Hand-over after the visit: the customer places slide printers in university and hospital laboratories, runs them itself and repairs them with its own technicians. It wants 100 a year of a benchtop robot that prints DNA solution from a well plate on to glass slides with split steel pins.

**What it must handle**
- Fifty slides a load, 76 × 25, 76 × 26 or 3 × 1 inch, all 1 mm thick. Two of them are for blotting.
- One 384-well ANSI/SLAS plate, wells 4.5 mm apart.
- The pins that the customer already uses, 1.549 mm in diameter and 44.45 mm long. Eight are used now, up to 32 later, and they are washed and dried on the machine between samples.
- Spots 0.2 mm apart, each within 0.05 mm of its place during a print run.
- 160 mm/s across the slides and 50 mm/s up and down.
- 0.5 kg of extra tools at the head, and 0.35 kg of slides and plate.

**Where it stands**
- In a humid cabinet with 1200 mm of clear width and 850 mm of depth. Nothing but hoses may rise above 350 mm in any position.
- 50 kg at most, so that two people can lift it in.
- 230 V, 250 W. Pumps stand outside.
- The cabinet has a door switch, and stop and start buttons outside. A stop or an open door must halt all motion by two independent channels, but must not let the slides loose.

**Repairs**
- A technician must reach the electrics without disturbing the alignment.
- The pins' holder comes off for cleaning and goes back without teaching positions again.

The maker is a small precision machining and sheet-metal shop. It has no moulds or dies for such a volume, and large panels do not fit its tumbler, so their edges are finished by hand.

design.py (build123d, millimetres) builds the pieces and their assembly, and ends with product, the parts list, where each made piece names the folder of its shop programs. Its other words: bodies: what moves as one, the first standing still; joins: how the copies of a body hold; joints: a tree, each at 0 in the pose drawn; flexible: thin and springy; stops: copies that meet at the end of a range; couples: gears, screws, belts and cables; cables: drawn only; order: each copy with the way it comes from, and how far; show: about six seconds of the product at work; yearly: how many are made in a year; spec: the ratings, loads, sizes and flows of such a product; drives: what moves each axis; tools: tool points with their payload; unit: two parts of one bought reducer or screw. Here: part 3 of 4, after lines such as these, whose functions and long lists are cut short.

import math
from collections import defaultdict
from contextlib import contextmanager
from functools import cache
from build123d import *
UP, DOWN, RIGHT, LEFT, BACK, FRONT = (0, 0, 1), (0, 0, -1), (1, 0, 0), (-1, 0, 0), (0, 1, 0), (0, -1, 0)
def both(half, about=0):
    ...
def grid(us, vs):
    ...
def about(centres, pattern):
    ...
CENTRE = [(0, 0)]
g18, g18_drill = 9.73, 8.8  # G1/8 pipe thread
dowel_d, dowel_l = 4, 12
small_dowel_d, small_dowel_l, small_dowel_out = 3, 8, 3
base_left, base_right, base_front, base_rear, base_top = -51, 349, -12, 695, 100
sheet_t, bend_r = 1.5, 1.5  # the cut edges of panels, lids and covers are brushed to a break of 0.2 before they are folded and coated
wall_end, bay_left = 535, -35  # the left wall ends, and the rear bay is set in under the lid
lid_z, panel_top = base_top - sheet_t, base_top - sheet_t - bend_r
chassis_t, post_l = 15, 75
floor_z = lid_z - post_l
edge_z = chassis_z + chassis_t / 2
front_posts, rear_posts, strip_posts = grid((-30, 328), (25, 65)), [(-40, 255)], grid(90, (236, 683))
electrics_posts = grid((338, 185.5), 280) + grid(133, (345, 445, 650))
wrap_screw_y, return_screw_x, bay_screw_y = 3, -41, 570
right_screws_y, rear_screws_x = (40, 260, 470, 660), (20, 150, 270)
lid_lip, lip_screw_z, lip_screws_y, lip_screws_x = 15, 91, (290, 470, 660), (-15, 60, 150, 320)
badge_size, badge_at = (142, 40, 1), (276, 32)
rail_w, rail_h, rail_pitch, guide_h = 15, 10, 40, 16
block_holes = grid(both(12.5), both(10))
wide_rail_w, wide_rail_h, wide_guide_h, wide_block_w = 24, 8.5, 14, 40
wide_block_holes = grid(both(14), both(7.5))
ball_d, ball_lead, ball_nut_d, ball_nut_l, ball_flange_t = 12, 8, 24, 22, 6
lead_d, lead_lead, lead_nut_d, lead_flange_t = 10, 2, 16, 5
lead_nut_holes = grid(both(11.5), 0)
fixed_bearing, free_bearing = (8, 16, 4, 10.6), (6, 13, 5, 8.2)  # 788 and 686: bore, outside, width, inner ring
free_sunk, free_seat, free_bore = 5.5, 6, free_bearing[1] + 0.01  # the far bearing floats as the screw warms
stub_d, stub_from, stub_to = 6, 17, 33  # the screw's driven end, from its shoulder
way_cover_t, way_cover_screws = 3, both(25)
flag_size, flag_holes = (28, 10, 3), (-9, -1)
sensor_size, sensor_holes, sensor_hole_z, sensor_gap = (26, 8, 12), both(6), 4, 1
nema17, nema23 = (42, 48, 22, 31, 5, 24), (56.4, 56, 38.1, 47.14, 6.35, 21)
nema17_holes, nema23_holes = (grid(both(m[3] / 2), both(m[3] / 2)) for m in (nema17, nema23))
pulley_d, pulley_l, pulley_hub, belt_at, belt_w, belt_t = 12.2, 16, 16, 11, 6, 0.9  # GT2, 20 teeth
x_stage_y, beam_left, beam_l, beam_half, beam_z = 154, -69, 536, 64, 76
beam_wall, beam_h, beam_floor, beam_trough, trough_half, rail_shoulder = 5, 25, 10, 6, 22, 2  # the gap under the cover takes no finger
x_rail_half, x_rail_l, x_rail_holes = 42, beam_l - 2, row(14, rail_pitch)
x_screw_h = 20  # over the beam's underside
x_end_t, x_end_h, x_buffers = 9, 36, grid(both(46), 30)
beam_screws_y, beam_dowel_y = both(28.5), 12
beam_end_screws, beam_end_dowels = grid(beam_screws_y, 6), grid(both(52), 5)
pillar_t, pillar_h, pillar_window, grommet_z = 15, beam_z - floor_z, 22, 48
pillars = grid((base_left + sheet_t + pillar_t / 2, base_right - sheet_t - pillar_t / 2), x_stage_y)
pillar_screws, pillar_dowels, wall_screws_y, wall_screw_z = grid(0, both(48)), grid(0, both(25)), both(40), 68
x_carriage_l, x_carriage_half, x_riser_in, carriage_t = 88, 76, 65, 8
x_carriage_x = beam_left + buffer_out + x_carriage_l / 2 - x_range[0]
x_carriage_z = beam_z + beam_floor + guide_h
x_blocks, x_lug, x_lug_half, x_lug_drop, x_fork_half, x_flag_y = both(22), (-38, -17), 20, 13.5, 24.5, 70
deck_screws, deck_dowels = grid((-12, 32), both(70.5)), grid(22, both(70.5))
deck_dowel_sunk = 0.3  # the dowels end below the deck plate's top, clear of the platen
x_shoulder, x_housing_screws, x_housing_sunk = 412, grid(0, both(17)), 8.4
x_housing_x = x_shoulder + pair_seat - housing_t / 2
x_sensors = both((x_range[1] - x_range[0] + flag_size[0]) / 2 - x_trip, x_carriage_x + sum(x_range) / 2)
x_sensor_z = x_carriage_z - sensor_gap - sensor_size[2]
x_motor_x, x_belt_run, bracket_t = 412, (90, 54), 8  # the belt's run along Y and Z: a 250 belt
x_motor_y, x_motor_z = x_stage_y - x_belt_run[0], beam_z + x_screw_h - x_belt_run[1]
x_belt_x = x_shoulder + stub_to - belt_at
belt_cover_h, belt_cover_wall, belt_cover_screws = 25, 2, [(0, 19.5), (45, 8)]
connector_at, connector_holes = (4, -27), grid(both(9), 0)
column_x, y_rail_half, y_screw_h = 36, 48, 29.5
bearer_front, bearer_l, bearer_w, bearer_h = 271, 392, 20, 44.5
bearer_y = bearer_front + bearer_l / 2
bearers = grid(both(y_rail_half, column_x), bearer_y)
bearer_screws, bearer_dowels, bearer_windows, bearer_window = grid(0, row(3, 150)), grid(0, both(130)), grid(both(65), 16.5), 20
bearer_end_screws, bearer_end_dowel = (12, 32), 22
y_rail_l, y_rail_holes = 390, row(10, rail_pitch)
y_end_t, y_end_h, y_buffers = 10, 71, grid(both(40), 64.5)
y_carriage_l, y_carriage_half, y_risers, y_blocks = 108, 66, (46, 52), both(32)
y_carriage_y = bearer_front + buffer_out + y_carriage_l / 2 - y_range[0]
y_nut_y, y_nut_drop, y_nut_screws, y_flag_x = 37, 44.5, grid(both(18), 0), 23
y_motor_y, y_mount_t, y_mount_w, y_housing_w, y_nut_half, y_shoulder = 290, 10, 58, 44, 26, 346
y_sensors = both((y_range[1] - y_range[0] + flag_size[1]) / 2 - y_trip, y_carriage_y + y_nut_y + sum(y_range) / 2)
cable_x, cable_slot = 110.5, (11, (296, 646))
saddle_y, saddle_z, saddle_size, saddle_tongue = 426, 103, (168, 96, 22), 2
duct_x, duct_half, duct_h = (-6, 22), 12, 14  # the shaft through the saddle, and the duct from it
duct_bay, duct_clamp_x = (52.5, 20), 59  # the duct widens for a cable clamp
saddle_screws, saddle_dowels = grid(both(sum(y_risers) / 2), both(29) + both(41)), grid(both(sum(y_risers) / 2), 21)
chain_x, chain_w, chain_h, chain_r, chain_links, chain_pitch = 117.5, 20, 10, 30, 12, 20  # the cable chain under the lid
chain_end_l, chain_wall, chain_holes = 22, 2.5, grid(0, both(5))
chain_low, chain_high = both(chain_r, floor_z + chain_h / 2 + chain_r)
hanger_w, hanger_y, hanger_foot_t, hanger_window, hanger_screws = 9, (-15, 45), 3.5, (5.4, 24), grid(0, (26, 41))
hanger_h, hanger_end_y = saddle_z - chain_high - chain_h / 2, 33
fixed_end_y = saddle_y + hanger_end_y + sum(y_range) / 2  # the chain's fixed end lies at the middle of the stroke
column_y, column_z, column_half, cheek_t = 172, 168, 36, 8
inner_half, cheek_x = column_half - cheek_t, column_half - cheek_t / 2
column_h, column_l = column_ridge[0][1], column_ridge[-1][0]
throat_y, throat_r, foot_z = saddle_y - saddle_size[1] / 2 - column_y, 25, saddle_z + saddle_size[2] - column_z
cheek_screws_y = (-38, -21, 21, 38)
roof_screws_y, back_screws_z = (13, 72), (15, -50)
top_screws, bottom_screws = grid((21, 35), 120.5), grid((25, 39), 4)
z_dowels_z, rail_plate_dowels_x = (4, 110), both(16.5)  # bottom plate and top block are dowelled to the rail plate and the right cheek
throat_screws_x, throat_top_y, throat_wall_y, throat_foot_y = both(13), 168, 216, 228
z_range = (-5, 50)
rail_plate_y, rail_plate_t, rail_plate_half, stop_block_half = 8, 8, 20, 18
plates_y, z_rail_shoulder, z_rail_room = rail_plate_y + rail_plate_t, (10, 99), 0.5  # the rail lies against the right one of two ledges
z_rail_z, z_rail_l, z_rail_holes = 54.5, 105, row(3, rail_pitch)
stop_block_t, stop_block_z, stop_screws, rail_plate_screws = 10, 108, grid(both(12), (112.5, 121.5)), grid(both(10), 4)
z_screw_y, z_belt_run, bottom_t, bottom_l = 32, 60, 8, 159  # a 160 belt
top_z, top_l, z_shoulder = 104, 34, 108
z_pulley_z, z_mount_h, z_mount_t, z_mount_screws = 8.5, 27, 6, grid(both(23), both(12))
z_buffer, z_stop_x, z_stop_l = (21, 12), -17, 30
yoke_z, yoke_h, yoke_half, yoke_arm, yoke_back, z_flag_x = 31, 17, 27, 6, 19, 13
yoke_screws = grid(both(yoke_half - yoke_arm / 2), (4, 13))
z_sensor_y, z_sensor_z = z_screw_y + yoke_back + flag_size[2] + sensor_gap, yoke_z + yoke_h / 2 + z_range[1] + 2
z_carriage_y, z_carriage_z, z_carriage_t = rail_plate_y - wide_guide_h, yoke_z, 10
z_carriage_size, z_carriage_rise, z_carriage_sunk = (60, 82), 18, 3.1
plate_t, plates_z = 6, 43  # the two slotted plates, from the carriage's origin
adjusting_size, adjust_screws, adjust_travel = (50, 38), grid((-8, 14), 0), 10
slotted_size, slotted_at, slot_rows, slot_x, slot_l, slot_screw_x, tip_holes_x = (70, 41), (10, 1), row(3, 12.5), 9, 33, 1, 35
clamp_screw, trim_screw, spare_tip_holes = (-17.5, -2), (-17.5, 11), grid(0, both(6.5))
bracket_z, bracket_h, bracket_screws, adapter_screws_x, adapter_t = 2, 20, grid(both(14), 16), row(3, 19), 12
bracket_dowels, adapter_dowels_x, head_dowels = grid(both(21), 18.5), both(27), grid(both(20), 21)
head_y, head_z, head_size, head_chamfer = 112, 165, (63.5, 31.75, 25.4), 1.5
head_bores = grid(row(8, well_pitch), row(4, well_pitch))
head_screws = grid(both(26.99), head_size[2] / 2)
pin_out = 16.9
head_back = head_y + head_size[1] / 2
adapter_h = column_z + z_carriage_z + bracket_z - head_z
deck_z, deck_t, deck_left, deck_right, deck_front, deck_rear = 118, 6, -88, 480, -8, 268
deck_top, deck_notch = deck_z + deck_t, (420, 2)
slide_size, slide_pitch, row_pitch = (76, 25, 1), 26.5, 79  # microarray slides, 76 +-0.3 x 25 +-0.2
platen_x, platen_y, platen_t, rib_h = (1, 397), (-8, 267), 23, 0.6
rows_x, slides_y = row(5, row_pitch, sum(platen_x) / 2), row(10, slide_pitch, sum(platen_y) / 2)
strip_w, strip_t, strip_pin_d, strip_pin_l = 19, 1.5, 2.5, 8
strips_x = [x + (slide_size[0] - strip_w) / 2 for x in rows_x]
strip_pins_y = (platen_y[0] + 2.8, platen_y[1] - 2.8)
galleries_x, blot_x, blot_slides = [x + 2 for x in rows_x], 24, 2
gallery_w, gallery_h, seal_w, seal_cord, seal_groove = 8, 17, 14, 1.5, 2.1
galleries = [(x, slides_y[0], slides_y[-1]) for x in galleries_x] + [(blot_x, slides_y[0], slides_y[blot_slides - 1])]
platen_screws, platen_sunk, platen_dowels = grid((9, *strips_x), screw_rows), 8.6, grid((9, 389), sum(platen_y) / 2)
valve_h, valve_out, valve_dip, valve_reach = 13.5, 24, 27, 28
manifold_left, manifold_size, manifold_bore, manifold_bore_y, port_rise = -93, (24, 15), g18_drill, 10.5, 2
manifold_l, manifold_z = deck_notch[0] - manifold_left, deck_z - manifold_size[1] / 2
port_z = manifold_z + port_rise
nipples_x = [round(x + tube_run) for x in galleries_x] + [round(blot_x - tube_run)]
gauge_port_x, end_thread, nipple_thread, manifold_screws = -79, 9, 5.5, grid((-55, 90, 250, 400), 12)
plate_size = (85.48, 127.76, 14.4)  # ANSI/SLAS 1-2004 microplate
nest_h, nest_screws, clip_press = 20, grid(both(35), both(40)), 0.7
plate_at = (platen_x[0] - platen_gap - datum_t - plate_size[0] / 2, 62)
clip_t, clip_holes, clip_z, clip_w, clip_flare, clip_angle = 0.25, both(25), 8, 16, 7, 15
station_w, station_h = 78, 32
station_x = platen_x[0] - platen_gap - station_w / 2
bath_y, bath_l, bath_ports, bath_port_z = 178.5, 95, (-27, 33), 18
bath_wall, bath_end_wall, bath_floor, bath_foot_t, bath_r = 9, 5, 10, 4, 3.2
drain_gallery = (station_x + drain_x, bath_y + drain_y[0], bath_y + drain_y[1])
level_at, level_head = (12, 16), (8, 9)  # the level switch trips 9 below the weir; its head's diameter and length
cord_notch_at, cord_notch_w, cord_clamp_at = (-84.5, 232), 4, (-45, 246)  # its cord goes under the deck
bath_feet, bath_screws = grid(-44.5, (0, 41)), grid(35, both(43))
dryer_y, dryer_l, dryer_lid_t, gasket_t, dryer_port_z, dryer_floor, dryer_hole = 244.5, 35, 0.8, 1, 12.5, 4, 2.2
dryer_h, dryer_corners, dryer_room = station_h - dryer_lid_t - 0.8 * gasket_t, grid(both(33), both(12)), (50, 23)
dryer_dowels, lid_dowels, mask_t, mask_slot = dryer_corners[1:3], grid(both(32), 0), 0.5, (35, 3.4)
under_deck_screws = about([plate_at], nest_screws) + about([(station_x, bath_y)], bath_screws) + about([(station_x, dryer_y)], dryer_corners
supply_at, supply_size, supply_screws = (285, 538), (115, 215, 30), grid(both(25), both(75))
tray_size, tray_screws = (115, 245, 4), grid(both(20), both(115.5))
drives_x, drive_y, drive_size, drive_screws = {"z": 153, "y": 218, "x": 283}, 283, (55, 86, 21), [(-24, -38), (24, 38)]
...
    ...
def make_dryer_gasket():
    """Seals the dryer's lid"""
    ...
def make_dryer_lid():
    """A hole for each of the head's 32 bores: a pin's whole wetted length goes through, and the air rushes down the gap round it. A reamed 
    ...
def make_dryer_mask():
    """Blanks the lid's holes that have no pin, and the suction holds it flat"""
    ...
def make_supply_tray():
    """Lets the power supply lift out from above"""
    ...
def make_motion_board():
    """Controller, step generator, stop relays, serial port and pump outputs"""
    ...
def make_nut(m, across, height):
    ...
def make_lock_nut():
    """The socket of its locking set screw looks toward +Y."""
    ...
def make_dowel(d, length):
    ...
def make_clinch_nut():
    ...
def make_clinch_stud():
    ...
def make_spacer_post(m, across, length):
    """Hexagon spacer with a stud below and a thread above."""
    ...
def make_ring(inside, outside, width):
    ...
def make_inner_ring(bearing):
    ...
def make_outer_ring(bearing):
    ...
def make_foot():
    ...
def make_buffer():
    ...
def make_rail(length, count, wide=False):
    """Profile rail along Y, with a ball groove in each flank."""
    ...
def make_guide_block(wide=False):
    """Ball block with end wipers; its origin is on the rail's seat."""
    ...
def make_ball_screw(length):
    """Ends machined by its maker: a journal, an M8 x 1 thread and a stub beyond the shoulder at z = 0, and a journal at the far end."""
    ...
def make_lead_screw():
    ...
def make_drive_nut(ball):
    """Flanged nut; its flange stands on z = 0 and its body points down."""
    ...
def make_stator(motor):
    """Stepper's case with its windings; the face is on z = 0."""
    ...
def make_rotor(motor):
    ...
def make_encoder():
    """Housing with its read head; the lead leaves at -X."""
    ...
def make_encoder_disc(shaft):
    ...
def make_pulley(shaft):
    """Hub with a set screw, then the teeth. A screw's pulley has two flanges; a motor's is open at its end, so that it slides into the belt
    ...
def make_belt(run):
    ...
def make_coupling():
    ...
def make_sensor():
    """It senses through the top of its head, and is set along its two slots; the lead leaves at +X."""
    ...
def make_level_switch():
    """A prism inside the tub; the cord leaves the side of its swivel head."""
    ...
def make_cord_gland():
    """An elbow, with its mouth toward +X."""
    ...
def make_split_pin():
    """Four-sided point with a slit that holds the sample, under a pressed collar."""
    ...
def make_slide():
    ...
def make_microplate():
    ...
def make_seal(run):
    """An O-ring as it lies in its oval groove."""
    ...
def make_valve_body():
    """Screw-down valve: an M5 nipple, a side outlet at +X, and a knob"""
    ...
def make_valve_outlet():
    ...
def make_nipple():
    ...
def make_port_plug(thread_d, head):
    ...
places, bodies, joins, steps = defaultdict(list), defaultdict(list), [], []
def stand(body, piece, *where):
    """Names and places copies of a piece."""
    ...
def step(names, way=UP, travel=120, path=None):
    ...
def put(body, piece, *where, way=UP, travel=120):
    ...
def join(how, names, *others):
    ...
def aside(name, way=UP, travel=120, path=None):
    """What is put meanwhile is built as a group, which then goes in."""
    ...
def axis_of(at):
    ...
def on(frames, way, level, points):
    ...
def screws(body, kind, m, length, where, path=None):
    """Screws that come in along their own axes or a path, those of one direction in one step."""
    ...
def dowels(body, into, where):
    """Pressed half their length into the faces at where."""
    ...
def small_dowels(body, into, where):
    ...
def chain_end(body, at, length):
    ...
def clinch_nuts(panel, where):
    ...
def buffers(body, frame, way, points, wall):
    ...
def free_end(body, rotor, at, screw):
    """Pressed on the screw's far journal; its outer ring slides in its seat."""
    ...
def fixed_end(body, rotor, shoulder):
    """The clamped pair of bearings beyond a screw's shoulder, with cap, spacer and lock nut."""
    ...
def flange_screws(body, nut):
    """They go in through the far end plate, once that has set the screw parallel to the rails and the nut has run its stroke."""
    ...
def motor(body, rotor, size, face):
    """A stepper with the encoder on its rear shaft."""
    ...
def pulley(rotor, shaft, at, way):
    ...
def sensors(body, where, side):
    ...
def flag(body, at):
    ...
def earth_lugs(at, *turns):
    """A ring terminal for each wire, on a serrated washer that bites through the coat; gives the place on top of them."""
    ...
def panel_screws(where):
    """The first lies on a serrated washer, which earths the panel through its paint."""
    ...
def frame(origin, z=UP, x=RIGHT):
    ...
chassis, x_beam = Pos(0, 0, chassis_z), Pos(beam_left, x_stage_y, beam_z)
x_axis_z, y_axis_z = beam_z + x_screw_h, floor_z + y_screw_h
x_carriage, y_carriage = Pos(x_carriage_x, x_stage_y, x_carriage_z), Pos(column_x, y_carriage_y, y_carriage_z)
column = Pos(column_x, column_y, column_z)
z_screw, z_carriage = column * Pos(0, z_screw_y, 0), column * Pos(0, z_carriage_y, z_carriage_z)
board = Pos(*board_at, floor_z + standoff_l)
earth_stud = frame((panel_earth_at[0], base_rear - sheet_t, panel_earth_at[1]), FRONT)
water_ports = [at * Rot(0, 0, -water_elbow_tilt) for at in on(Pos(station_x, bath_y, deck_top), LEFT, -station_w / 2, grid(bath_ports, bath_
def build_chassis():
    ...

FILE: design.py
def build_y_stage():
    rails = [Pos(*p, floor_z + bearer_h) for p in bearers]
    put("base", "Y rail", *rails)
    screws("base", "Cap", 3, 12, on(rails, UP, rail_h - 4.5, grid(0, y_rail_holes)))
    for y in y_blocks:
        put("column", "Guide block", *(Pos(x, y_carriage_y + y, floor_z + bearer_h) for x, _ in bearers), way=BACK, travel=300)
    shoulder, bracket = frame((column_x, y_shoulder, y_axis_z), FRONT), y_carriage * Pos(0, y_nut_y, 0)
    nut = frame((column_x, y_carriage_y + y_nut_y + ball_nut_l / 2, y_axis_z), BACK)
    with aside("Y screw", BACK, 360):
        put("column", "Y nut bracket", bracket)
        flag("column", bracket * frame((y_flag_x, 0, -y_nut_drop), DOWN))
        step(stand("y screw", "Y ball screw", shoulder) + stand("column", "Y ball nut", nut), BACK, 200)
        free_end("base", "y screw", frame((column_x, bearer_front + bearer_l + free_sunk - free_bearing[2], y_axis_z), BACK), "Y ball screw-1")
    fixed_end("base", "y screw", shoulder)
    coupling = put("y screw", "Coupling", frame((column_x, y_shoulder - stub_to - 1, y_axis_z), BACK), way=FRONT, travel=60)
    with aside("Y motor", FRONT, 30):
        motor("base", "y screw", nema23, frame((column_x, y_motor_y, y_axis_z), BACK, LEFT))
    screws("base", "Cap", 4, 12, on(Pos(column_x, y_motor_y, y_axis_z), FRONT, -5, nema23_holes))
    join("clamp", coupling * 2, "Y ball screw-1", "NEMA 23 rotor-1")
    carriage = put("column", "Y carriage", y_carriage)
    screws("column", "Cap", 3, 8, on(y_carriage, UP, carriage_t - 3.4, about(grid(both(y_rail_half), y_blocks), block_holes)))
    screws("column", "Cap", 4, 12, on(bracket, UP, carriage_t - 4.4, y_nut_screws))
    small_dowels("column", carriage, on(Pos(column_x, saddle_y, saddle_z), UP, 0, saddle_dowels))
    for name, at, way in (("Y rear plate", Pos(column_x, bearer_front + bearer_l, floor_z), BACK), ("Y front plate", Pos(column_x, bearer_front, floor_z) * Rot(0, 0, 180), FRONT)):
        with aside(name, way, 52):
            put("base", name, at)
            buffers("base", at, FRONT, y_buffers, y_end_t)
        screws("base", "Cap", 4, 16, on(at, BACK, y_end_t, grid(both(y_rail_half), bearer_end_screws)))
    flange_screws("column", nut)
    cover = frame((column_x, bearer_y, floor_z + y_end_h), UP, BACK)
    put("base", "Y cover", cover)
    screws("base", "Countersunk", 3, 8, on(cover, UP, way_cover_t, grid(both((bearer_l + y_end_t) / 2), way_cover_screws)))


def build_x_stage():
    beam = put("base", "X beam", x_beam)
    screws("base", "Cap", 5, 16, on(Pos(0, x_stage_y, beam_z), UP, beam_floor + rail_shoulder - 5.4, grid([x for x, _ in pillars], beam_screws_y)))
    bracket = Pos(x_motor_x, x_motor_y, x_motor_z)
    face = bracket * frame((0, 0, 0), RIGHT, FRONT)
    with aside("X motor", FRONT, 150):
        put("base", "X motor bracket", bracket)
        with aside("X stepper", LEFT, 30):
            motor("base", "x motor", nema17, face)
        screws("base", "Cap", 3, 12, on(bracket, RIGHT, bracket_t, nema17_holes))
        pulley("x motor", nema17[4], face * Pos(0, 0, x_belt_x - belt_at - x_motor_x), RIGHT)
        put("base", "Motor connector", *on(bracket, RIGHT, bracket_t, [connector_at]), way=RIGHT, travel=20)
        screws("base", "Button", 3, 8, on(bracket, RIGHT, bracket_t + 2, about([connector_at], connector_holes)))
    screws("base", "Cap", 4, 16, on(Pos(x_motor_x + bracket_t / 2, x_stage_y, beam_z), UP, beam_floor + rail_shoulder - 4.4, grid(0, beam_screws_y)))
    rails = [x_beam * frame((beam_l / 2, y, beam_floor), UP, FRONT) for y in both(x_rail_half)]
    put("base", "X rail", *rails)
    screws("base", "Cap", 3, 12, on(rails, UP, rail_h - 4.5, grid(0, x_rail_holes)))
    for x in x_blocks:
        put("deck", "Guide block", *(frame((x_carriage_x + x, y, beam_z + beam_floor), UP, FRONT) for y in both(x_rail_half, x_stage_y)), way=RIGHT, travel=220)
    housing = Pos(x_housing_x, x_stage_y, beam_z + beam_trough)
    put("base", "X bearing block", housing)
    screws("base", "Cap", 4, 25, on(housing, UP, 2 * (x_screw_h - beam_trough) - x_housing_sunk, x_housing_screws))
    with aside("X carriage"):
        carriage = put("deck", "X carriage", x_carriage)
        flag("deck", x_carriage * frame((0, x_flag_y, flag_size[2]), DOWN, LEFT))
        dowels("deck", carriage, on(x_carriage, UP, deck_z - x_carriage_z - deck_dowel_sunk, deck_dowels))
    screws("deck", "Cap", 3, 8, on(x_carriage, UP, carriage_t - 3.4, about(grid(x_blocks, both(x_rail_half)), [(v, u) for u, v in block_holes])))
    shoulder, nut = frame((x_shoulder, x_stage_y, x_axis_z), RIGHT, UP), frame((x_carriage_x + x_lug[0], x_stage_y, x_axis_z), LEFT, BACK)
    step(stand("x screw", "X ball screw", shoulder) + stand("deck", "X ball nut", nut), LEFT, 520)
    fixed_end("base", "x screw", shoulder * Rot(0, 0, -90))
    free_end("base", "x screw", frame((beam_left - free_sunk + free_bearing[2], x_stage_y, x_axis_z), LEFT, UP), "X ball screw-1")
    pulley("x screw", stub_d, frame((x_belt_x + belt_at, x_stage_y, x_axis_z), LEFT, UP), RIGHT)
    steps.append({"put": stand("base", "X belt", frame((x_belt_x, x_motor_y, x_motor_z), RIGHT, (0, *x_belt_run))), "in_place": "wound"})
    put("base", "Belt cover", bracket * Pos(bracket_t, 0, 0), way=RIGHT, travel=40)
    screws("base", "Cap", 3, 20, on(bracket, RIGHT, bracket_t + belt_cover_h - 11, belt_cover_screws))
    for at, way in ((x_beam, LEFT), (x_beam * Pos(beam_l, 0, 0) * Rot(0, 0, 180), RIGHT)):
        dowels("base", beam, on(at, LEFT, 0, beam_end_dowels))
        with aside("X left end" if way == LEFT else "X right end", way, 20):
            put("base", "X end plate", at)
            buffers("base", at, RIGHT, x_buffers, x_end_t)
        screws("base", "Cap", 4, 12, on(at, LEFT, 4.4 - x_end_t, beam_end_screws))
    flange_screws("deck", nut)
    sensors("base", [frame((x, x_stage_y + beam_half + sensor_size[1] / 2, x_sensor_z), UP, way) for x, way in zip(x_sensors, (RIGHT, LEFT))], BACK)
    cover = x_beam * Pos(beam_l / 2, 0, x_end_h)
    put("base", "X cover", cover)
    screws("base", "Countersunk", 3, 8, on(cover, UP, way_cover_t, grid(both((beam_l + x_end_t) / 2), way_cover_screws)))


def build_electrics():
    tray = Pos(*supply_at, floor_z)
    with aside("Supply"):
        put("base", "Supply tray", tray)
        step([name for piece in ("Power supply", "Terminal cover") for name in stand("base", piece, tray * Pos(0, 0, tray_size[2]))])
        screws("base", "Countersunk", 4, 8, on(tray, DOWN, 0, supply_screws))
    screws("base", "Cap", 4, 10, on(tray, UP, tray_size[2], tray_screws))
    drives = [Pos(x, drive_y, floor_z) for x in drives_x.values()]
    put("base", "Stepper drive", *drives)
    screws("base", "Cap", 3, 10, on(drives, UP, 4, drive_screws))
    put("base", "Board standoff", *on(Pos(*board_at, floor_z), UP, 0, board_screws))
    with aside("Motion board"):
        card = put("base", "Motion board", board)
        for reference, (_, point) in plugs.items():
            join("solder", put("base", plug_of(reference), *on(board, UP, board_size[2], [point]), travel=20), *card)
    screws("base", "Button", 3, 6, on(board, UP, board_size[2], board_screws))
    screws("base", "Button", 4, 8, [earth_lugs(Pos(*earth_at, floor_z), 0)])
    clamps = [Pos(*chain_clamp_at, floor_z), Pos(*mains_clamp_at, floor_z) * Rot(0, 0, 90)]
    put("base", "Cable clamp", *clamps)
    screws("base", "Button", 3, 8, on(clamps, UP, 2, clamp_holes))
    chain_end("base", Pos(chain_x, fixed_end_y, floor_z), 8)


def plug_of(reference):
    return {"J1": "Power plug", "J15": "Serial plug"}.get(reference, f"Plug {plugs[reference][0]}-way")


def build_covers():
    world, wall_points = Location(), about([(x_stage_y, wall_screw_z)], grid(wall_screws_y, 0))
    with aside("Base wrap"):
        wrap = put("base", "Base wrap", world)
        clinch_nuts(*wrap, on(world, LEFT, base_right - sheet_t, about([guard_at], guard_screws)))
        put("base", "Guard socket", *on(world, RIGHT, base_right, [guard_at]), way=RIGHT, travel=20)
        screws("base", "Button", 3, 10, on(world, RIGHT, base_right + guard_size[2] - 3, about([guard_at], guard_screws)))
        join("glue", put("base", "Badge", *on(world, FRONT, base_front, [badge_at]), way=FRONT, travel=10), *wrap)
    panel_screws(on(world, RIGHT, base_right, [(wrap_screw_y, edge_z)]) + on(world, LEFT, base_left, wall_points) + on(world, BACK, wall_end, [(return_screw_x, edge_z)]))
    with aside("Right panel", RIGHT):
        panel = put("base", "Right panel", Pos(base_right, 0, 0))
        clinch_nuts(*panel, on(world, LEFT, base_right - sheet_t, grid(lip_screws_y, lip_screw_z)))
        join("snap", put("base", "Cable bush", *on(world, RIGHT, base_right, [(x_stage_y, grommet_z)]), way=RIGHT, travel=10), *panel)
    panel_screws(on(world, RIGHT, base_right, grid(right_screws_y, edge_z) + wall_points))
    with aside("Rear panel", BACK):
        panel = put("base", "Rear panel", world)
        clinch_nuts(*panel, on(world, FRONT, base_rear - sheet_t, grid(lip_screws_x, lip_screw_z) + about([inlet_at], inlet_screws)))
        join("press", put("base", "Earth stud", *on(world, FRONT, base_rear, [panel_earth_at]), way=BACK, travel=earth_stud_l + 5), *panel)
        put("base", "Mains inlet", *on(world, BACK, base_rear, [inlet_at]), way=BACK, travel=40)
        screws("base", "Button", 3, 8, on(world, BACK, base_rear + 3, about([inlet_at], inlet_screws)))
        put("base", "Fan", *on(world, FRONT, base_rear - sheet_t, [fan_at]), way=FRONT, travel=20)
        screws("base", "Button", 4, 20, on(world, BACK, base_rear, about([fan_at], fan_screws)))
        put("base", "Nut M4", *on(world, FRONT, base_rear - sheet_t - fan_size[1], about([fan_at], fan_screws)), way=FRONT, travel=10)
        inlet_nut = earth_lugs(earth_stud, lug_turns[0])
        put("base", "Nut M4", inlet_nut, way=FRONT, travel=earth_stud_l)
        put("base", "Nut M4", earth_lugs(inlet_nut * Pos(0, 0, nut_h), *lug_turns[1:]), way=FRONT, travel=earth_stud_l)
        for ways, (at, _, spacing) in dsubs.items():
            put("base", f"D-sub {ways} socket", *on(world, BACK, base_rear - sheet_t, [at]), way=FRONT, travel=20)
            put("base", "Jack post", *on(world, BACK, base_rear, about([at], grid(both(spacing / 2), 0))), way=BACK, travel=10)
    screws("base", "Button", 4, 8, on(world, BACK, base_rear, grid(rear_screws_x, edge_z)) + on(world, LEFT, bay_left, [(bay_screw_y, edge_z)]))

def build_lids():
    world = Location()
    put("base", "Lid post", *on(world, UP, floor_z, front_posts + rear_posts + strip_posts + electrics_posts))
    put("base", "Front lid", Pos(0, 0, lid_z), way=FRONT)
    put("base", "Slot strip", Pos(0, 0, lid_z))
    step(stand("base", "Rear lid", Pos(0, 0, lid_z)), path=[[0, 14, 0], [-200, 0, 0]])
    for posts in (front_posts, strip_posts, rear_posts):
        panel_screws(on(world, UP, base_top, posts))


def close_lids():
    """The electrics lid comes off the finished robot: back from under the deck, right from under the saddle, and up."""
    world = Location()
    with aside("Electrics lid", path=[[0, 52, 0], [20, 0, 0], [0, 0, 220]]):
        put("base", "Electrics lid", Pos(0, 0, lid_z))
        put("base", "Stop button", Pos(*stop_at, base_top), travel=40)
        put("base", "Stop button nut", *on(world, DOWN, lid_z, [stop_at]), way=DOWN, travel=40)
        put("base", "Cord gland", frame((*gland_at, base_top), UP, LEFT), travel=15)
        put("base", "Gland nut", *on(world, DOWN, lid_z, [gland_at]), way=DOWN, travel=15)
    panel_screws(on(world, UP, base_top, electrics_posts))
    screws("base", "Button", 3, 6, on(world, RIGHT, base_right + sheet_t, grid(lip_screws_y, lip_screw_z)) + on(world, BACK, base_rear + sheet_t, grid(lip_screws_x, lip_screw_z)))


def z_dowels(into, z):
    """Two toward the rail plate, and one toward the right cheek."""
    small_dowels("column", into, on(column, FRONT, plates_y, grid(rail_plate_dowels_x, z)))
    small_dowels("column", into, on(column, RIGHT, inner_half, [(z_screw_y, z)]))


def build_z_stage():
    yoke, shoulder, nut = z_screw * Pos(0, 0, yoke_z), z_screw * Pos(0, 0, z_shoulder), z_screw * Pos(0, 0, yoke_z + yoke_h)
    mount = z_screw * Pos(0, z_belt_run, bottom_t)
    face = mount * frame((0, 0, z_mount_h), DOWN, FRONT)
    rail_plate, top = column * Pos(0, rail_plate_y, 0), z_screw * Pos(0, 0, top_z)
    z_dowels(put("column", "Z bottom plate", z_screw), z_dowels_z[0])
    screws("column", "Set", 4, z_stop_l, on(z_screw, DOWN, yoke_z + z_range[0] - z_stop_l, [(z_stop_x, 0)]))
    put("column", "Nut M4", *on(z_screw, DOWN, 0, [(z_stop_x, 0)]), way=DOWN, travel=10)
    with aside("Z screw"):
        put("head", "Z yoke", yoke)
        flag("head", yoke * frame((z_flag_x, yoke_back, yoke_h / 2), BACK))
        step(stand("z screw", "Z lead screw", shoulder) + stand("head", "Z lead nut", nut))
        pulley("z screw", stub_d, z_screw * frame((0, 0, z_pulley_z + pulley_l), DOWN), DOWN)
        free_end("column", "z screw", z_screw * frame((0, 0, bottom_t - free_sunk + free_bearing[2]), DOWN), "Z lead screw-1")
        steps.append({"put": stand("column", "Z belt", z_screw * frame((0, 0, z_pulley_z + pulley_l - belt_at), UP, BACK)), "in_place": "wound"})
    with aside("Z motor", path=[[0, -1.5, 0], [0, 0, 120]]):
        put("column", "Z motor mount", mount)
        with aside("Z stepper", UP, 30):
            motor("column", "z motor", nema17, face)
        screws("column", "Cap", 3, 10, on(mount, DOWN, z_mount_h - z_mount_t, nema17_holes))
        pulley("z motor", nema17[4], z_screw * frame((0, z_belt_run, z_pulley_z + pulley_l), DOWN, FRONT), DOWN)
    screws("column", "Button", 3, 16, on(mount, DOWN, -bottom_t, z_mount_screws))
    with aside("Z top"):
        z_dowels(put("column", "Z top block", top), z_dowels_z[1])
        put("column", "Buffer", *on(top, DOWN, 0, [z_buffer]), way=DOWN, travel=10)
        screws("column", "Cap", 3, 20, on(top, UP, column_h - top_z - 4.5, [z_buffer]))
    put("column", "Z rail plate", rail_plate, way=FRONT, travel=30)
    screws("column", "Cap", 3, 10, on(rail_plate, FRONT, 3.4, rail_plate_screws))
    fixed_end("column", "z screw", shoulder)
    rail = rail_plate * frame((0, 0, z_rail_z), FRONT)
    put("column", "Z rail", rail, way=FRONT, travel=30)
    screws("column", "Cap", 4, 10, on(rail, UP, wide_rail_h - 4.5, grid(0, z_rail_holes)))
    put("head", "Wide guide block", rail_plate * frame((0, 0, z_carriage_z), FRONT))
    put("column", "Z stop block", rail_plate * Pos(0, 0, stop_block_z), way=FRONT, travel=30)
    screws("column", "Button", 3, 25, on(rail_plate, FRONT, -stop_block_t, stop_screws))
    with aside("Z carriage", FRONT, 30):
        small_dowels("head", put("head", "Z carriage", z_carriage), on(z_carriage, FRONT, -z_carriage_t, bracket_dowels))
    screws("head", "Cap", 3, 10, on(z_carriage, FRONT, z_carriage_sunk - z_carriage_t, wide_block_holes))
    screws("head", "Cap", 3, 16, on(z_carriage, FRONT, z_carriage_sunk - z_carriage_t, yoke_screws))
    # The lead nut finds its screw's line once the rail guides the yoke, so its flange is screwed last, through the stage's open sides.
    for side, at in zip(both(column_half), on(nut, UP, lead_flange_t - 3.2, lead_nut_holes)):
        screws("head", "Cap", 3, 8, [at], path=[[0, 0, 13], [side, 0, 0]])


def build_column():
    saddle = Pos(column_x, saddle_y, saddle_z)
    put("column", "Saddle", saddle)
    grip = saddle * frame((duct_clamp_x, 0, duct_h), DOWN, BACK)
    put("column", "Cable clamp", grip, way=DOWN, travel=20)
    screws("column", "Button", 3, 6, on(grip, UP, 2, clamp_holes))
    hanger = Pos(cable_x, saddle_y, saddle_z - hanger_h)
    put("column", "Chain hanger", hanger, way=DOWN, travel=20)
    screws("column", "Countersunk", 3, 16, on(hanger, DOWN, 0, hanger_screws))
    chain_end("column", hanger * frame((chain_x - cable_x, hanger_end_y, 0), DOWN), 6)
    with aside("Right cheek"):
        put("column", "Right cheek", column * Pos(cheek_x, 0, 0))
        sensors("column", [column * frame((inner_half - sensor_size[1] / 2, z_sensor_y + sensor_size[2], z_sensor_z), FRONT, DOWN)], FRONT)
    screws("column", "Cap", 4, 25, on(saddle, DOWN, 6, grid(cheek_x, cheek_screws_y)))
    with aside("Z stage", LEFT):
        build_z_stage()
    screws("column", "Button", 3, 16, on(column, RIGHT, column_half, top_screws + bottom_screws))
    put("column", "Left cheek", column * Pos(-cheek_x, 0, 0), way=LEFT)
    screws("column", "Button", 3, 16, on(column, LEFT, -column_half, top_screws + bottom_screws))
    screws("column", "Cap", 4, 25, on(saddle, DOWN, 6, grid(-cheek_x, cheek_screws_y)))
    put("column", "Throat cover", column, travel=180)
    clamp = column * Pos(0, nose_clamp_y, bottom_t + sheet_t)
    put("column", "Cable clamp", clamp)
    screws("column", "Button", 3, 10, on(clamp, UP, 2, clamp_holes))
    screws("column", "Button", 3, 6, on(column, UP, foot_z + saddle_tongue + sheet_t, grid(throat_screws_x, throat_foot_y)))
    put("column", "Column cover", column, way=(0, 0.6, 0.8))
    screws("column", "Button", 3, 6, on(column, UP, column_h + sheet_t, grid(both(cheek_x), roof_screws_y)) + on(column, BACK, column_l + sheet_t, grid(both(cheek_x), back_screws_z)))


def build_head():
    plates, bracket = z_carriage * Pos(0, -z_carriage_t, plates_z), z_carriage * Pos(0, -z_carriage_t, bracket_z)
    adapter = Pos(column_x, head_back, head_z)
    with aside("Pin head", FRONT, 60):
        upright = put("head", "Head adapter", adapter)
        small_dowels("head", upright, on(adapter, FRONT, 0, head_dowels))
        small_dowels("head", upright, on(adapter, UP, adapter_h, grid(adapter_dowels_x, adapter_t / 2)))
        put("head", "Pin head", Pos(column_x, head_y, head_z), way=FRONT, travel=20)
        screws("head", "Cap", 3, 20, on(adapter, BACK, adapter_t, head_screws))
        put("head", "Head bracket", bracket)
        screws("head", "Button", 3, 12, on(adapter, UP, adapter_h + plate_t, grid(adapter_screws_x, adapter_t / 2)))
    screws("head", "Cap", 4, 12, on(z_carriage, FRONT, -z_carriage_t - plate_t, bracket_screws))
    put("head", "Adjusting plate", plates, way=FRONT, travel=20)
    screws("head", "Cap", 3, 10, on(plates, FRONT, 3.4 - plate_t, adjust_screws))
    put("head", "Slotted plate", plates * Pos(0, -plate_t, 0), way=FRONT, travel=20)
    screws("head", "Button", 3, 10, on(plates, FRONT, -2 * plate_t, grid(slot_screw_x, slot_rows[::2]) + [trim_screw]))
    put("head", "Washer M5", *on(plates, FRONT, -2 * plate_t, [clamp_screw]), way=FRONT, travel=10)
    screws("head", "Cap", 5, 12, on(plates, FRONT, -2 * plate_t - 1, [clamp_screw]))
    step([stand(f"pin {k + 1}", "Split pin", Pos(column_x + x, head_y + y, head_z - pin_out))[0] for k, (x, y) in enumerate(head_bores[::4])], UP, 50)


def port_elbow(name, at):
    stud, elbow = stand("deck", f"{name} stud", at), stand("deck", f"{name} elbow", at)
    step(stud + elbow, axis_of(at), 10)
    join("press", elbow, *stud)


def build_deck():
    deck, manifold = Pos(0, 0, deck_z), Pos(manifold_left, deck_front + manifold_bore_y, manifold_z)
    nest, bath, dryer = Pos(*plate_at, deck_top), Pos(station_x, bath_y, deck_top), Pos(station_x, dryer_y, deck_top)
    plate = put("deck", "Deck plate", deck)
    dowels("deck", plate, on(deck, UP, deck_t, platen_dowels))
    small_dowels("deck", plate, on(dryer, UP, 0, dryer_dowels))
    put("deck", "Manifold", manifold, way=DOWN, travel=20)
    screws("deck", "Countersunk", 3, 12, on(deck, UP, deck_t, manifold_screws))
    front = on(Location(), FRONT, deck_front, grid(nipples_x, port_z))
    put("deck", "Row nipple", *front[:-1], way=FRONT, travel=10)
    put("deck", "Blot nipple", front[-1], way=FRONT, travel=10)
    put("deck", "Gauge plug", *on(Location(), FRONT, deck_front, [(gauge_port_x, port_z)]), way=FRONT, travel=10)
    put("deck", "Port plug", *on(manifold, RIGHT, manifold_l, CENTRE), way=RIGHT, travel=10)
    port_elbow("Vacuum", *on(manifold, LEFT, 0, CENTRE))
    put("deck", "Plate nest", nest)
    lay_seals([drain_gallery])
    put("deck", "Wash bath", bath)
    with aside("Dryer"):
        small_dowels("deck", put("deck", "Dryer", dryer), on(dryer, UP, dryer_h, lid_dowels))
    screws("deck", "Countersunk", 3, 12, on(deck, DOWN, 0, under_deck_screws))
    screws("deck", "Button", 3, 10, on(bath, UP, bath_foot_t, bath_feet))
    for at in (nest * frame((0, clip_press - plate_size[1] / 2, clip_z), FRONT), nest * frame((clip_press - plate_size[0] / 2, 0, clip_z), LEFT, FRONT)):
        put("deck", "Nest clip", at, way=axis_of(at), travel=10)
        screws("deck", "Cap", 3, 6, on(at, UP, clip_t, grid(clip_holes, 0)))
    put("deck", "Level switch", *on(bath, LEFT, -station_w / 2, [level_at]), way=LEFT, travel=20)
    grip = frame((*cord_clamp_at, deck_z), DOWN, BACK)
    put("deck", "Cable clamp", grip, way=DOWN, travel=20)
    screws("deck", "Button", 3, 6, on(grip, UP, 2, clamp_holes))
    for at in water_ports:
        port_elbow("Water", at)
    put("deck", "Hose barb", *on(dryer, LEFT, -station_w / 2, [(0, dryer_port_z)]), way=LEFT, travel=11)
    put("deck", "Dryer gasket", dryer * Pos(0, 0, dryer_h))
    put("deck", "Dryer lid", dryer * Pos(0, 0, station_h - dryer_lid_t))
    put("deck", "Dryer mask", dryer * Pos(0, 0, station_h))
    screws("deck", "Button", 3, 8, on(dryer, UP, station_h + mask_t, dryer_corners))


def valve_frame(x):
    """On the platen's front face, with its outlet dipping toward the tube's nipple."""
    dip = math.radians(valve_dip)
    return frame((x, platen_y[0], deck_top + valve_h), FRONT, ((-1 if x == blot_x else 1) * math.cos(dip), 0, -math.sin(dip)))


def lay_seals(runs):
    for x, first, last in runs:
        put("deck", "Row seal" if x in galleries_x else "Short seal", Pos(x, (first + last) / 2, deck_top - 0.3 * seal_cord), travel=10)


def build_platen():
    platen = put("deck", "Slide platen", Pos(0, 0, deck_top))
    for x, _, _ in galleries:
        outlet = valve_frame(x) * frame((0, 0, valve_out), RIGHT, UP)
        step(stand("deck", "Valve body", valve_frame(x)) + stand("deck", "Valve outlet", outlet) + stand("deck", "Release ring", outlet * Pos(0, 0, valve_reach - 3)), FRONT, 50)
    join("press", put("deck", "Strip pin", *on(Pos(0, 0, deck_top), UP, platen_t + rib_h + 3 - strip_pin_l, grid(strips_x, strip_pins_y)), travel=10), *platen)


def load_deck():
    top = deck_top + platen_t
    join("rests", put("deck", "Glass slide", *(Pos(*p, top) for p in grid(rows_x, slides_y)), travel=10), "Slide platen-1")
    for k, name in enumerate(put("deck", "Row strip", *(Pos(x, sum(platen_y) / 2, top + slide_size[2]) for x in strips_x), travel=10)):
        join("rests", [name] * len(slides_y), *(f"Glass slide-{k * len(slides_y) + n + 1}" for n in range(len(slides_y))))
    join("rests", put("deck", "Microplate", Pos(*plate_at, deck_top + nest_h), travel=30), "Plate nest-1")


build_chassis()
build_electrics()
build_y_stage()
build_covers()
build_x_stage()
build_lids()
with aside("Deck"):
    build_deck()
screws("deck", "Countersunk", 4, 12, on(x_carriage, UP, deck_top - x_carriage_z, deck_screws))
lay_seals(galleries)
with aside("Platen"):
    build_platen()
screws("deck", "Cap", 4, 20, on(Location(), UP, deck_top + platen_t - platen_sunk, platen_screws))
load_deck()
with aside("Column"):
    build_column()
screws("column", "Cap", 3, 25, on(Pos(column_x, saddle_y, saddle_z), UP, saddle_size[2] - 6, saddle_screws))
build_head()
close_lids()


# ---- Cables and tubes
cables = []


def legs(body, d, *corners):
    """Points and headings along straight legs, joined by bends of a little over three diameters."""
    corners = [Vector(c) for c in corners]
    ways = [(b - a).normalized() for a, b in zip(corners, corners[1:])]
    spots = [(corners[0], ways[0])]
    for corner, before, after in zip(corners[1:], ways, ways[1:]):
        cut = 3.3 * d * math.tan(math.radians(before.get_angle(after)) / 2)
        spots += [(corner - before * cut, before), (corner + after * cut, after)]
    spots.append((corners[-1], ways[-1]))
    kept = [s for k, s in enumerate(spots) if k in (0, len(spots) - 1) or min((s[0] - spots[k - 1][0]).length, (s[0] - spots[-1][0]).length) > 1.5]
    return [[body, [round(c, 2) for c in point], [round(c, 3) for c in way]] for point, way in kept]


def cable(d, finish, **runs):
    cables.append({"d": d, "finish": finish, "through": [spot for body, corners in runs.items() for spot in legs(body, d, *corners)]})


def leads(d, corners):
    """A red and a black wire, side by side."""
    for side, finish in ((1, POWER), (-1, "black plastic")):
        cable(d, finish, base=[Vector(corner) + Vector(0.6 * d, 0, 0.4 * d) * side for corner in corners])


def to_plug(reference, lane_y=425):
    """Along a lane over the board, and down into a plug; each row of plugs has its own height."""
    u, v = plugs[reference][1]
    x, y, top = board_at[0] + u, board_at[1] + v, floor_z + standoff_l + board_size[2] + {"J1": power_plug_h, "J15": serial_plug_h}.get(reference, plug_h)
    lane = top + 19 + (v - plugs["J1"][1][1]) * 0.6 * (v < 0)
    return [(x, lane_y, lane), (x, y, lane), (x, y, top)]


def to_drive(axis, side):
    """Into the control plug (-1) or the motor plug (1) of a drive."""
    x, y, z = drives_x[axis] + 11 * side - 1, drive_y + drive_size[1] / 2 + 4, floor_z + 11.5
    return [(x, y + 30, z), (x, y, z)]


def through_chain(x):
    """From the chain's moving end, round its bend, which rolls at half the column's speed, to its fixed end."""
    moving, fixed = (y + chain_end_l / 2 for y in (saddle_y + hanger_end_y, fixed_end_y))
    bend = round((chain_links * chain_pitch - math.pi * chain_r + moving + fixed) / 2, 1)
    spots = [(moving, chain_high, BACK), (bend, chain_high, BACK), (bend + chain_r, chain_low + chain_r, DOWN), (bend, chain_low, FRONT), (fixed, chain_low, FRONT)]
    return [["base" if k else "column", [x, y, z], list(way)] for k, (y, z, way) in enumerate(spots)]


def z_cable(k, d, finish, start, end):
    """The k-th of the column's cables: through the clamps in nose and saddle, the hanger and the chain, to the clamp on the chassis."""
    x, y, duct, low = column_x + 5 * k, saddle_y + 5 * k, saddle_z + duct_h - 2.7, floor_z + 2.7
    clamp_z, lane, mouth = column_z + bottom_t + sheet_t + 2.7, chain_x - 4.5 * k, saddle_y + hanger_end_y - chain_end_l / 2
    down = [(x, column_y + nose_clamp_y - 24, clamp_z), (x, y - 24, clamp_z), (column_x + 4, y, clamp_z - 22), (column_x + 4, y, duct), (cable_x, y, duct), (cable_x, y, chain_high), (lane, mouth, chain_high), (lane, mouth + 8, chain_high)]
    out = [(lane, chain_clamp_at[1] + 4, low), (lane, 385 - 8 * k, low), *end]
    tied = ["base", [lane, fixed_end_y - chain_end_l / 2, chain_low], list(FRONT)]
    cables.append({"d": d, "finish": finish, "through": [*legs("column", d, *start, *down), *through_chain(lane), tied, *legs("base", d, *out)]})


MOTOR, SIGNAL, POWER, EARTH = "black rubber", "grey plastic", "red plastic", "#9bbf2a plastic"
motor_d, z_motor_d, encoder_d, sensor_d = 4.5, 4, 3.5, 3
sensor_end, z_motor_y = sensor_size[0] / 2, column_y + z_screw_y + z_belt_run
z_motor_top = column_z + bottom_t + z_mount_h + nema17[1]
x_motor_end, y_motor_end = x_motor_x - nema17[1], y_motor_y - nema23[1]
x_sensor_at = (x_stage_y + beam_half + sensor_size[1] / 2, x_sensor_z + sensor_size[2] / 2)
y_sensor_x, window_y = bearers[1][0] - bearer_w / 2 - sensor_size[1] / 2, bearer_y + bearer_windows[0][0]
connector_x, connector_y, connector_z = x_motor_x + bracket_t, x_motor_y + connector_at[0] + 5.5, x_motor_z + connector_at[1]
supply_end, terminal_z, window_z = supply_at[1] - supply_size[1] / 2, floor_z + tray_size[2] + 14.5, floor_z + 9.2

mains_d, earth_d, mains_x, mains_low, earth_x = 5.4, 2.5, inlet_at[0] - 18, floor_z + 2.75, inlet_at[0] - 11
mains_y, earth_y = both(3, mains_clamp_at[1])
lug_heights = (washer_t, 2 * washer_t + lug_t + nut_h, 2 * washer_t + 2 * lug_t + nut_h)
inlet_lug, chassis_lug, supply_lug = ((earth_stud * Rot(0, 0, turn) * Pos(lug_l, 0, z + 2.5)).position for turn, z in zip(lug_turns, lug_heights))

cable(mains_d, MOTOR, base=[(mains_x, base_rear - 28, inlet_at[1]), (mains_x, 408, inlet_at[1]), (mains_x, mains_y, mains_low), (334, mains_y, mains_low), (334, 414, terminal_z), (334, supply_end, terminal_z)])
cable(earth_d, EARTH, base=[(inlet_at[0] + 16, base_rear - 28, 52), (inlet_at[0] + 16, 652, 52), (336, 652, 42), (336, inlet_lug.Y, inlet_lug.Z), inlet_lug])
cable(earth_d, EARTH, base=[chassis_lug, chassis_lug + Vector(4, 0, -4), (292, chassis_lug.Y, chassis_lug.Z - 4), (292, earth_at[1], floor_z + 3), (earth_at[0] + lug_l, earth_at[1], floor_z + 3)])
cable(earth_d, EARTH, base=[supply_lug, (supply_lug.X, supply_lug.Y, 72), (supply_lug.X, 660, 72), (earth_x, 620, 72), (earth_x, 590, inlet_at[1]), (earth_x, 412, inlet_at[1]), (earth_x, earth_y, mains_low), (324, earth_y, mains_low), (324, 414, terminal_z), (324, supply_end, terminal_z)])
leads(3, [(250, supply_end, terminal_z), (250, 400, terminal_z), *to_plug("J1", 400)])
for axis, reference in zip("zyx", ("J2", "J3", "J4")):
    cable(5, SIGNAL, base=[*to_drive(axis, -1)[::-1], *to_plug(reference, 440)])
cable(motor_d, MOTOR, base=[(x_motor_end + 8, x_motor_y + nema17[0] / 2, x_motor_z), (x_motor_end + 8, 128, x_motor_z - 14), (connector_x + 10.5, 128, connector_z), (connector_x + 10.5, connector_y, connector_z)])
cable(motor_d, MOTOR, base=[(connector_x + 6, connector_y, connector_z), (connector_x + 6, 150.5, connector_z), (385, 150.5, grommet_z), (320, 150.5, grommet_z), (320, 360, 52), *to_drive("x", 1)])
cable(motor_d, MOTOR, base=[(column_x + nema23[0] / 2, y_motor_end + 12, y_axis_z), (256, y_motor_end + 12, y_axis_z), (256, 360, y_axis_z), *to_drive("y", 1)])
cable(encoder_d, SIGNAL, base=[(x_motor_end - 5.5, x_motor_y + 21, x_motor_z), (x_motor_end - 5.5, 100, x_motor_z), (372, 125, 45), (372, 156.5, 45), (305, 156.5, 45), (295, 225, 66), *to_plug("J7")])
cable(encoder_d, SIGNAL, base=[(column_x + 21, y_motor_end - 5.5, y_axis_z), (120, y_motor_end - 5.5, y_axis_z + 10), *to_plug("J6", 330)])
cable(sensor_d, SIGNAL, base=[(x_sensors[0] + sensor_end, *x_sensor_at), (65, *x_sensor_at), (90, x_sensor_at[0], 79), (130, x_sensor_at[0], 79), *to_plug("J13", 300)])
cable(sensor_d, SIGNAL, base=[(x_sensors[1] - sensor_end, *x_sensor_at), (400, *x_sensor_at), (400, x_sensor_at[0], 51.5), (400, 156, 51.5), (285, 156, 51.5), (275, 235, 70), *to_plug("J14")])
cable(sensor_d, SIGNAL, base=[(y_sensor_x, y_sensors[0] + sensor_end, 31), (y_sensor_x, 380, 31), (56, window_y - 3, window_z), (100, window_y - 3, window_z), (128, window_y - 3, 42), *to_plug("J11", 440)])
cable(sensor_d, SIGNAL, base=[(y_sensor_x, y_sensors[1] - sensor_end, 31), (y_sensor_x, 430, 31), (56, window_y + 3, window_z), (100, window_y + 3, window_z), (140, window_y + 3, 42), *to_plug("J12", 440)])
z_cable(1, z_motor_d, MOTOR, [(column_x + 5, z_motor_y + nema17[0] / 2, z_motor_top - 6), (column_x + 5, 305, z_motor_top - 6)], [(drives_x["z"] + 10, 377, 35), to_drive("z", 1)[-1]])
z_cable(0, encoder_d, SIGNAL, [(column_x, z_motor_y + 21, z_motor_top + 5.5), (column_x, 312, z_motor_top + 5.5)], [(147, 385, 30), *to_plug("J5", 435)])
z_cable(-1, sensor_d, SIGNAL, [(column_x + 24, column_y + z_sensor_y + 6, column_z + z_sensor_z - sensor_end), (column_x + 24, column_y + z_sensor_y + 6, 222), (column_x + 24, 298, 222)], [(143, 393, 29), *to_plug("J10", 435)])
cables.append({"d": chain_h, "finish": "black plastic", "through": through_chain(chain_x)})
cable(4, SIGNAL, base=[(*stop_at, base_top - 32), (*stop_at, 52), (265, stop_at[1], 52), *to_plug("J8", 400)])
cable(5, SIGNAL, base=[(base_right, *guard_at), (310, *guard_at), (310, 60, 66), (310, 230, 66), *to_plug("J9")])
for ((x, z), _, _), d, finish, reference in zip(dsubs.values(), (encoder_d, motor_d), (SIGNAL, MOTOR), ("J15", "J16")):
    cable(d, finish, base=[(x, base_rear - sheet_t - 14, z), (x, 666, z), *to_plug(reference, 645)])
leads(1.6, [(fan_at[0] - 24, base_rear - sheet_t - fan_size[1], fan_at[1] + 19), (fan_at[0] - 24, 665, fan_at[1] + 19), *to_plug("J17", 640)])

cord_d, coil_d, coil_z, cord_y = 2.5, 11, base_top + gland_r + 0.5, cord_clamp_at[1]
coil_ends, foot_run, grip_z = (cord_clamp_at[0] + 25, gland_at[0] - gland_reach - 4), deck_top + bath_foot_t + 3.3, deck_z - 2.7
cable(cord_d, "black plastic",
      deck=[(cord_notch_at[0], bath_y + level_at[0] + 2.5, deck_top + level_at[1] - 3), (cord_notch_at[0], bath_y + level_at[0] + 8, foot_run), (*cord_notch_at, foot_run), (*cord_notch_at, coil_z - 1),
            (cord_clamp_at[0] - 22, cord_y, coil_z + 1), (cord_clamp_at[0] - 10, cord_y, grip_z), (cord_clamp_at[0] + 7, cord_y, grip_z), (cord_clamp_at[0] + 19, cord_y, coil_z), (coil_ends[0], cord_y, coil_z)],
      base=[(coil_ends[1], cord_y, coil_z), (*gland_at, coil_z), (*gland_at, 76), (260, 270, 88), *((x, y, max(z, 88)) for x, y, z in to_plug("J19", 400)[:2]), to_plug("J19")[-1]])
cable(coil_d, "black plastic", deck=[(coil_ends[0], cord_y, coil_z), (coil_ends[0] + 5, cord_y, coil_z)], base=[(coil_ends[1] - 5, cord_y, coil_z), (coil_ends[1], cord_y, coil_z)])
for (x, _, _), nipple_x in zip(galleries, nipples_x):
    mouth = (valve_frame(x) * Pos(valve_reach - 2, 0, valve_out)).position
    cable(4, "black plastic", deck=[mouth, (nipple_x, mouth.Y, port_z), (nipple_x, deck_front - 6, port_z)])


if __name__ == "__main__":
    assembly = Compound(children=[
        *[at * make_chassis() for at in places["Chassis"]],  # Chassis
        *[at * make_base_wrap() for at in places["Base wrap"]],  # Base wrap
        *[at * make_right_panel() for at in places["Right panel"]],  # Right panel
        *[at * make_rear_panel() for at in places["Rear panel"]],  # Rear panel
        *[at * make_front_lid() for at in places["Front lid"]],  # Front lid
        *[at * make_rear_lid() for at in places["Rear lid"]],  # Rear lid
        *[at * make_slot_strip() for at in places["Slot strip"]],  # Slot strip
        *[at * make_electrics_lid() for at in places["Electrics lid"]],  # Electrics lid
        *[at * make_supply_tray() for at in places["Supply tray"]],  # Supply tray
        *[at * make_badge() for at in places["Badge"]],  # Badge
        *[at * make_bearing_cap() for at in places["Bearing cap"]],  # Bearing cap
        *[at * make_bearing_spacer() for at in places["Bearing spacer"]],  # Bearing spacer
        *[at * make_flag() for at in places["Flag"]],  # Flag
        *[at * make_x_pillar() for at in places["X pillar"]],  # X pillar
        *[at * make_x_beam() for at in places["X beam"]],  # X beam
        *[at * make_x_end_plate() for at in places["X end plate"]],  # X end plate
        *[at * make_x_cover() for at in places["X cover"]],  # X cover
        *[at * make_x_bearing_block() for at in places["X bearing block"]],  # X bearing block
        *[at * make_x_carriage() for at in places["X carriage"]],  # X carriage
        *[at * make_x_motor_bracket() for at in places["X motor bracket"]],  # X motor bracket
        *[at * make_belt_cover() for at in places["Belt cover"]],  # Belt cover
        *[at * make_y_bearer() for at in places["Y bearer"]],  # Y bearer
        *[at * make_y_front_plate() for at in places["Y front plate"]],  # Y front plate
        *[at * make_y_rear_plate() for at in places["Y rear plate"]],  # Y rear plate
        *[at * make_y_cover() for at in places["Y cover"]],  # Y cover
        *[at * make_y_motor_mount() for at in places["Y motor mount"]],  # Y motor mount
        *[at * make_y_bearing_block() for at in places["Y bearing block"]],  # Y bearing block
        *[at * make_y_carriage() for at in places["Y carriage"]],  # Y carriage
        *[at * make_y_nut_bracket() for at in places["Y nut bracket"]],  # Y nut bracket
        *[at * make_saddle() for at in places["Saddle"]],  # Saddle
        *[at * make_chain_hanger() for at in places["Chain hanger"]],  # Chain hanger
        *[at * make_left_cheek() for at in places["Left cheek"]],  # Left cheek
        *[at * make_right_cheek() for at in places["Right cheek"]],  # Right cheek
        *[at * make_column_cover() for at in places["Column cover"]],  # Column cover
        *[at * make_throat_cover() for at in places["Throat cover"]],  # Throat cover
        *[at * make_z_bottom_plate() for at in places["Z bottom plate"]],  # Z bottom plate
        *[at * make_z_top_block() for at in places["Z top block"]],  # Z top block
        *[at * make_z_rail_plate() for at in places["Z rail plate"]],  # Z rail plate
        *[at * make_z_stop_block() for at in places["Z stop block"]],  # Z stop block
        *[at * make_z_motor_mount() for at in places["Z motor mount"]],  # Z motor mount

        *[at * make_z_yoke() for at in places["Z yoke"]],  # Z yoke
        *[at * make_z_carriage() for at in places["Z carriage"]],  # Z carriage
        *[at * make_adjusting_plate() for at in places["Adjusting plate"]],  # Adjusting plate
        *[at * make_slotted_plate() for at in places["Slotted plate"]],  # Slotted plate
        *[at * make_head_bracket() for at in places["Head bracket"]],  # Head bracket
        *[at * make_head_adapter() for at in places["Head adapter"]],  # Head adapter
        *[at * make_pin_head() for at in places["Pin head"]],  # Pin head
        *[at * make_deck_plate() for at in places["Deck plate"]],  # Deck plate
        *[at * make_slide_platen() for at in places["Slide platen"]],  # Slide platen
        *[at * make_row_strip() for at in places["Row strip"]],  # Row strip
        *[at * make_manifold() for at in places["Manifold"]],  # Manifold
        *[at * make_plate_nest() for at in places["Plate nest"]],  # Plate nest
        *[at * make_nest_clip() for at in places["Nest clip"]],  # Nest clip
        *[at * make_wash_bath() for at in places["Wash bath"]],  # Wash bath
        *[at * make_dryer() for at in places["Dryer"]],  # Dryer
        *[at * make_dryer_gasket() for at in places["Dryer gasket"]],  # Dryer gasket
        *[at * make_dryer_lid() for at in places["Dryer lid"]],  # Dryer lid
        *[at * make_dryer_mask() for at in places["Dryer mask"]],  # Dryer mask
        *[at * make_motion_board() for at in places["Motion board"]],  # Motion board
        *[at * make_dowel(dowel_d, dowel_l) for at in places["Dowel"]],  # Dowel
        *[at * make_dowel(small_dowel_d, small_dowel_l) for at in places["Small dowel"]],  # Small dowel
        *[at * make_dowel(strip_pin_d, strip_pin_l) for at in places["Strip pin"]],  # Strip pin
        *[at * make_clinch_nut() for at in places["Clinch nut"]],  # Clinch nut
        *[at * make_lock_nut() for at in places["Lock nut"]],  # Lock nut
        *[at * make_clinch_stud() for at in places["Earth stud"]],  # Earth stud
        *[at * make_ring(5.3, 10, 1) for at in places["Washer M5"]],  # Washer M5
        *[at * make_spacer_post(3, 5, 4.8) for at in places["Jack post"]],  # Jack post
        *[at * make_nut(4, 7, nut_h) for at in places["Nut M4"]],  # Nut M4
        *[at * make_ring(4.3, 8, washer_t) for at in places["Serrated washer"]],  # Serrated washer
        *[at * make_inner_ring(fixed_bearing) for at in places["Inner ring 788"]],  # Inner ring 788
        *[at * make_outer_ring(fixed_bearing) for at in places["Outer ring 788"]],  # Outer ring 788
        *[at * make_inner_ring(free_bearing) for at in places["Inner ring 686"]],  # Inner ring 686
        *[at * make_outer_ring(free_bearing) for at in places["Outer ring 686"]],  # Outer ring 686
        *[at * make_foot() for at in places["Foot"]],  # Foot
        *[at * make_spacer_post(4, 7, post_l) for at in places["Lid post"]],  # Lid post
        *[at * make_spacer_post(3, 5.5, standoff_l) for at in places["Board standoff"]],  # Board standoff
        *[at * make_buffer() for at in places["Buffer"]],  # Buffer
        *[at * make_rail(x_rail_l, len(x_rail_holes)) for at in places["X rail"]],  # X rail
        *[at * make_rail(y_rail_l, len(y_rail_holes)) for at in places["Y rail"]],  # Y rail
        *[at * make_rail(z_rail_l, len(z_rail_holes), wide=True) for at in places["Z rail"]],  # Z rail
        *[at * make_guide_block() for at in places["Guide block"]],  # Guide block
        *[at * make_guide_block(wide=True) for at in places["Wide guide block"]],  # Wide guide block
        *[at * make_ball_screw(x_shoulder - beam_left) for at in places["X ball screw"]],  # X ball screw
        *[at * make_drive_nut(ball=True) for at in places["X ball nut"]],  # X ball nut
        *[at * make_ball_screw(bearer_front + bearer_l - y_shoulder) for at in places["Y ball screw"]],  # Y ball screw
        *[at * make_drive_nut(ball=True) for at in places["Y ball nut"]],  # Y ball nut
        *[at * make_lead_screw() for at in places["Z lead screw"]],  # Z lead screw
        *[at * make_drive_nut(ball=False) for at in places["Z lead nut"]],  # Z lead nut
        *[at * make_stator(nema17) for at in places["NEMA 17 stator"]],  # NEMA 17 stator
        *[at * make_rotor(nema17) for at in places["NEMA 17 rotor"]],  # NEMA 17 rotor
        *[at * make_encoder() for at in places["NEMA 17 encoder"]],  # NEMA 17 encoder
        *[at * make_encoder_disc(nema17[4]) for at in places["NEMA 17 encoder disc"]],  # NEMA 17 encoder disc
        *[at * make_stator(nema23) for at in places["NEMA 23 stator"]],  # NEMA 23 stator
        *[at * make_rotor(nema23) for at in places["NEMA 23 rotor"]],  # NEMA 23 rotor
        *[at * make_encoder() for at in places["NEMA 23 encoder"]],  # NEMA 23 encoder
        *[at * make_encoder_disc(nema23[4]) for at in places["NEMA 23 encoder disc"]],  # NEMA 23 encoder disc
        *[at * make_pulley(nema17[4]) for at in places["Motor pulley"]],  # Motor pulley
        *[at * make_pulley(stub_d) for at in places["Screw pulley"]],  # Screw pulley
        *[at * make_belt(math.hypot(*x_belt_run)) for at in places["X belt"]],  # X belt
        *[at * make_belt(z_belt_run) for at in places["Z belt"]],  # Z belt
        *[at * make_coupling() for at in places["Coupling"]],  # Coupling
        *[at * make_sensor() for at in places["Sensor"]],  # Sensor
        *[at * make_level_switch() for at in places["Level switch"]],  # Level switch
        *[at * make_cord_gland() for at in places["Cord gland"]],  # Cord gland
        *[at * make_nut(gland_m, 11, 3.5) for at in places["Gland nut"]],  # Gland nut
        *[at * make_split_pin() for at in places["Split pin"]],  # Split pin
        *[at * make_slide() for at in places["Glass slide"]],  # Glass slide
        *[at * make_microplate() for at in places["Microplate"]],  # Microplate
        *[at * make_seal(slides_y[-1] - slides_y[0]) for at in places["Row seal"]],  # Row seal
        *[at * make_seal(slides_y[blot_slides - 1] - slides_y[0]) for at in places["Short seal"]],  # Short seal
        *[at * make_valve_body() for at in places["Valve body"]],  # Valve body
        *[at * make_valve_outlet() for at in places["Valve outlet"]],  # Valve outlet
        *[at * make_ring(4.1, 12, 3) for at in places["Release ring"]],  # Release ring
        *[at * make_nipple() for at in places["Row nipple"]],  # Row nipple
        *[at * make_nipple() for at in places["Blot nipple"]],  # Blot nipple
        *[at * make_port_plug(g18, 14) for at in places["Port plug"]],  # Port plug
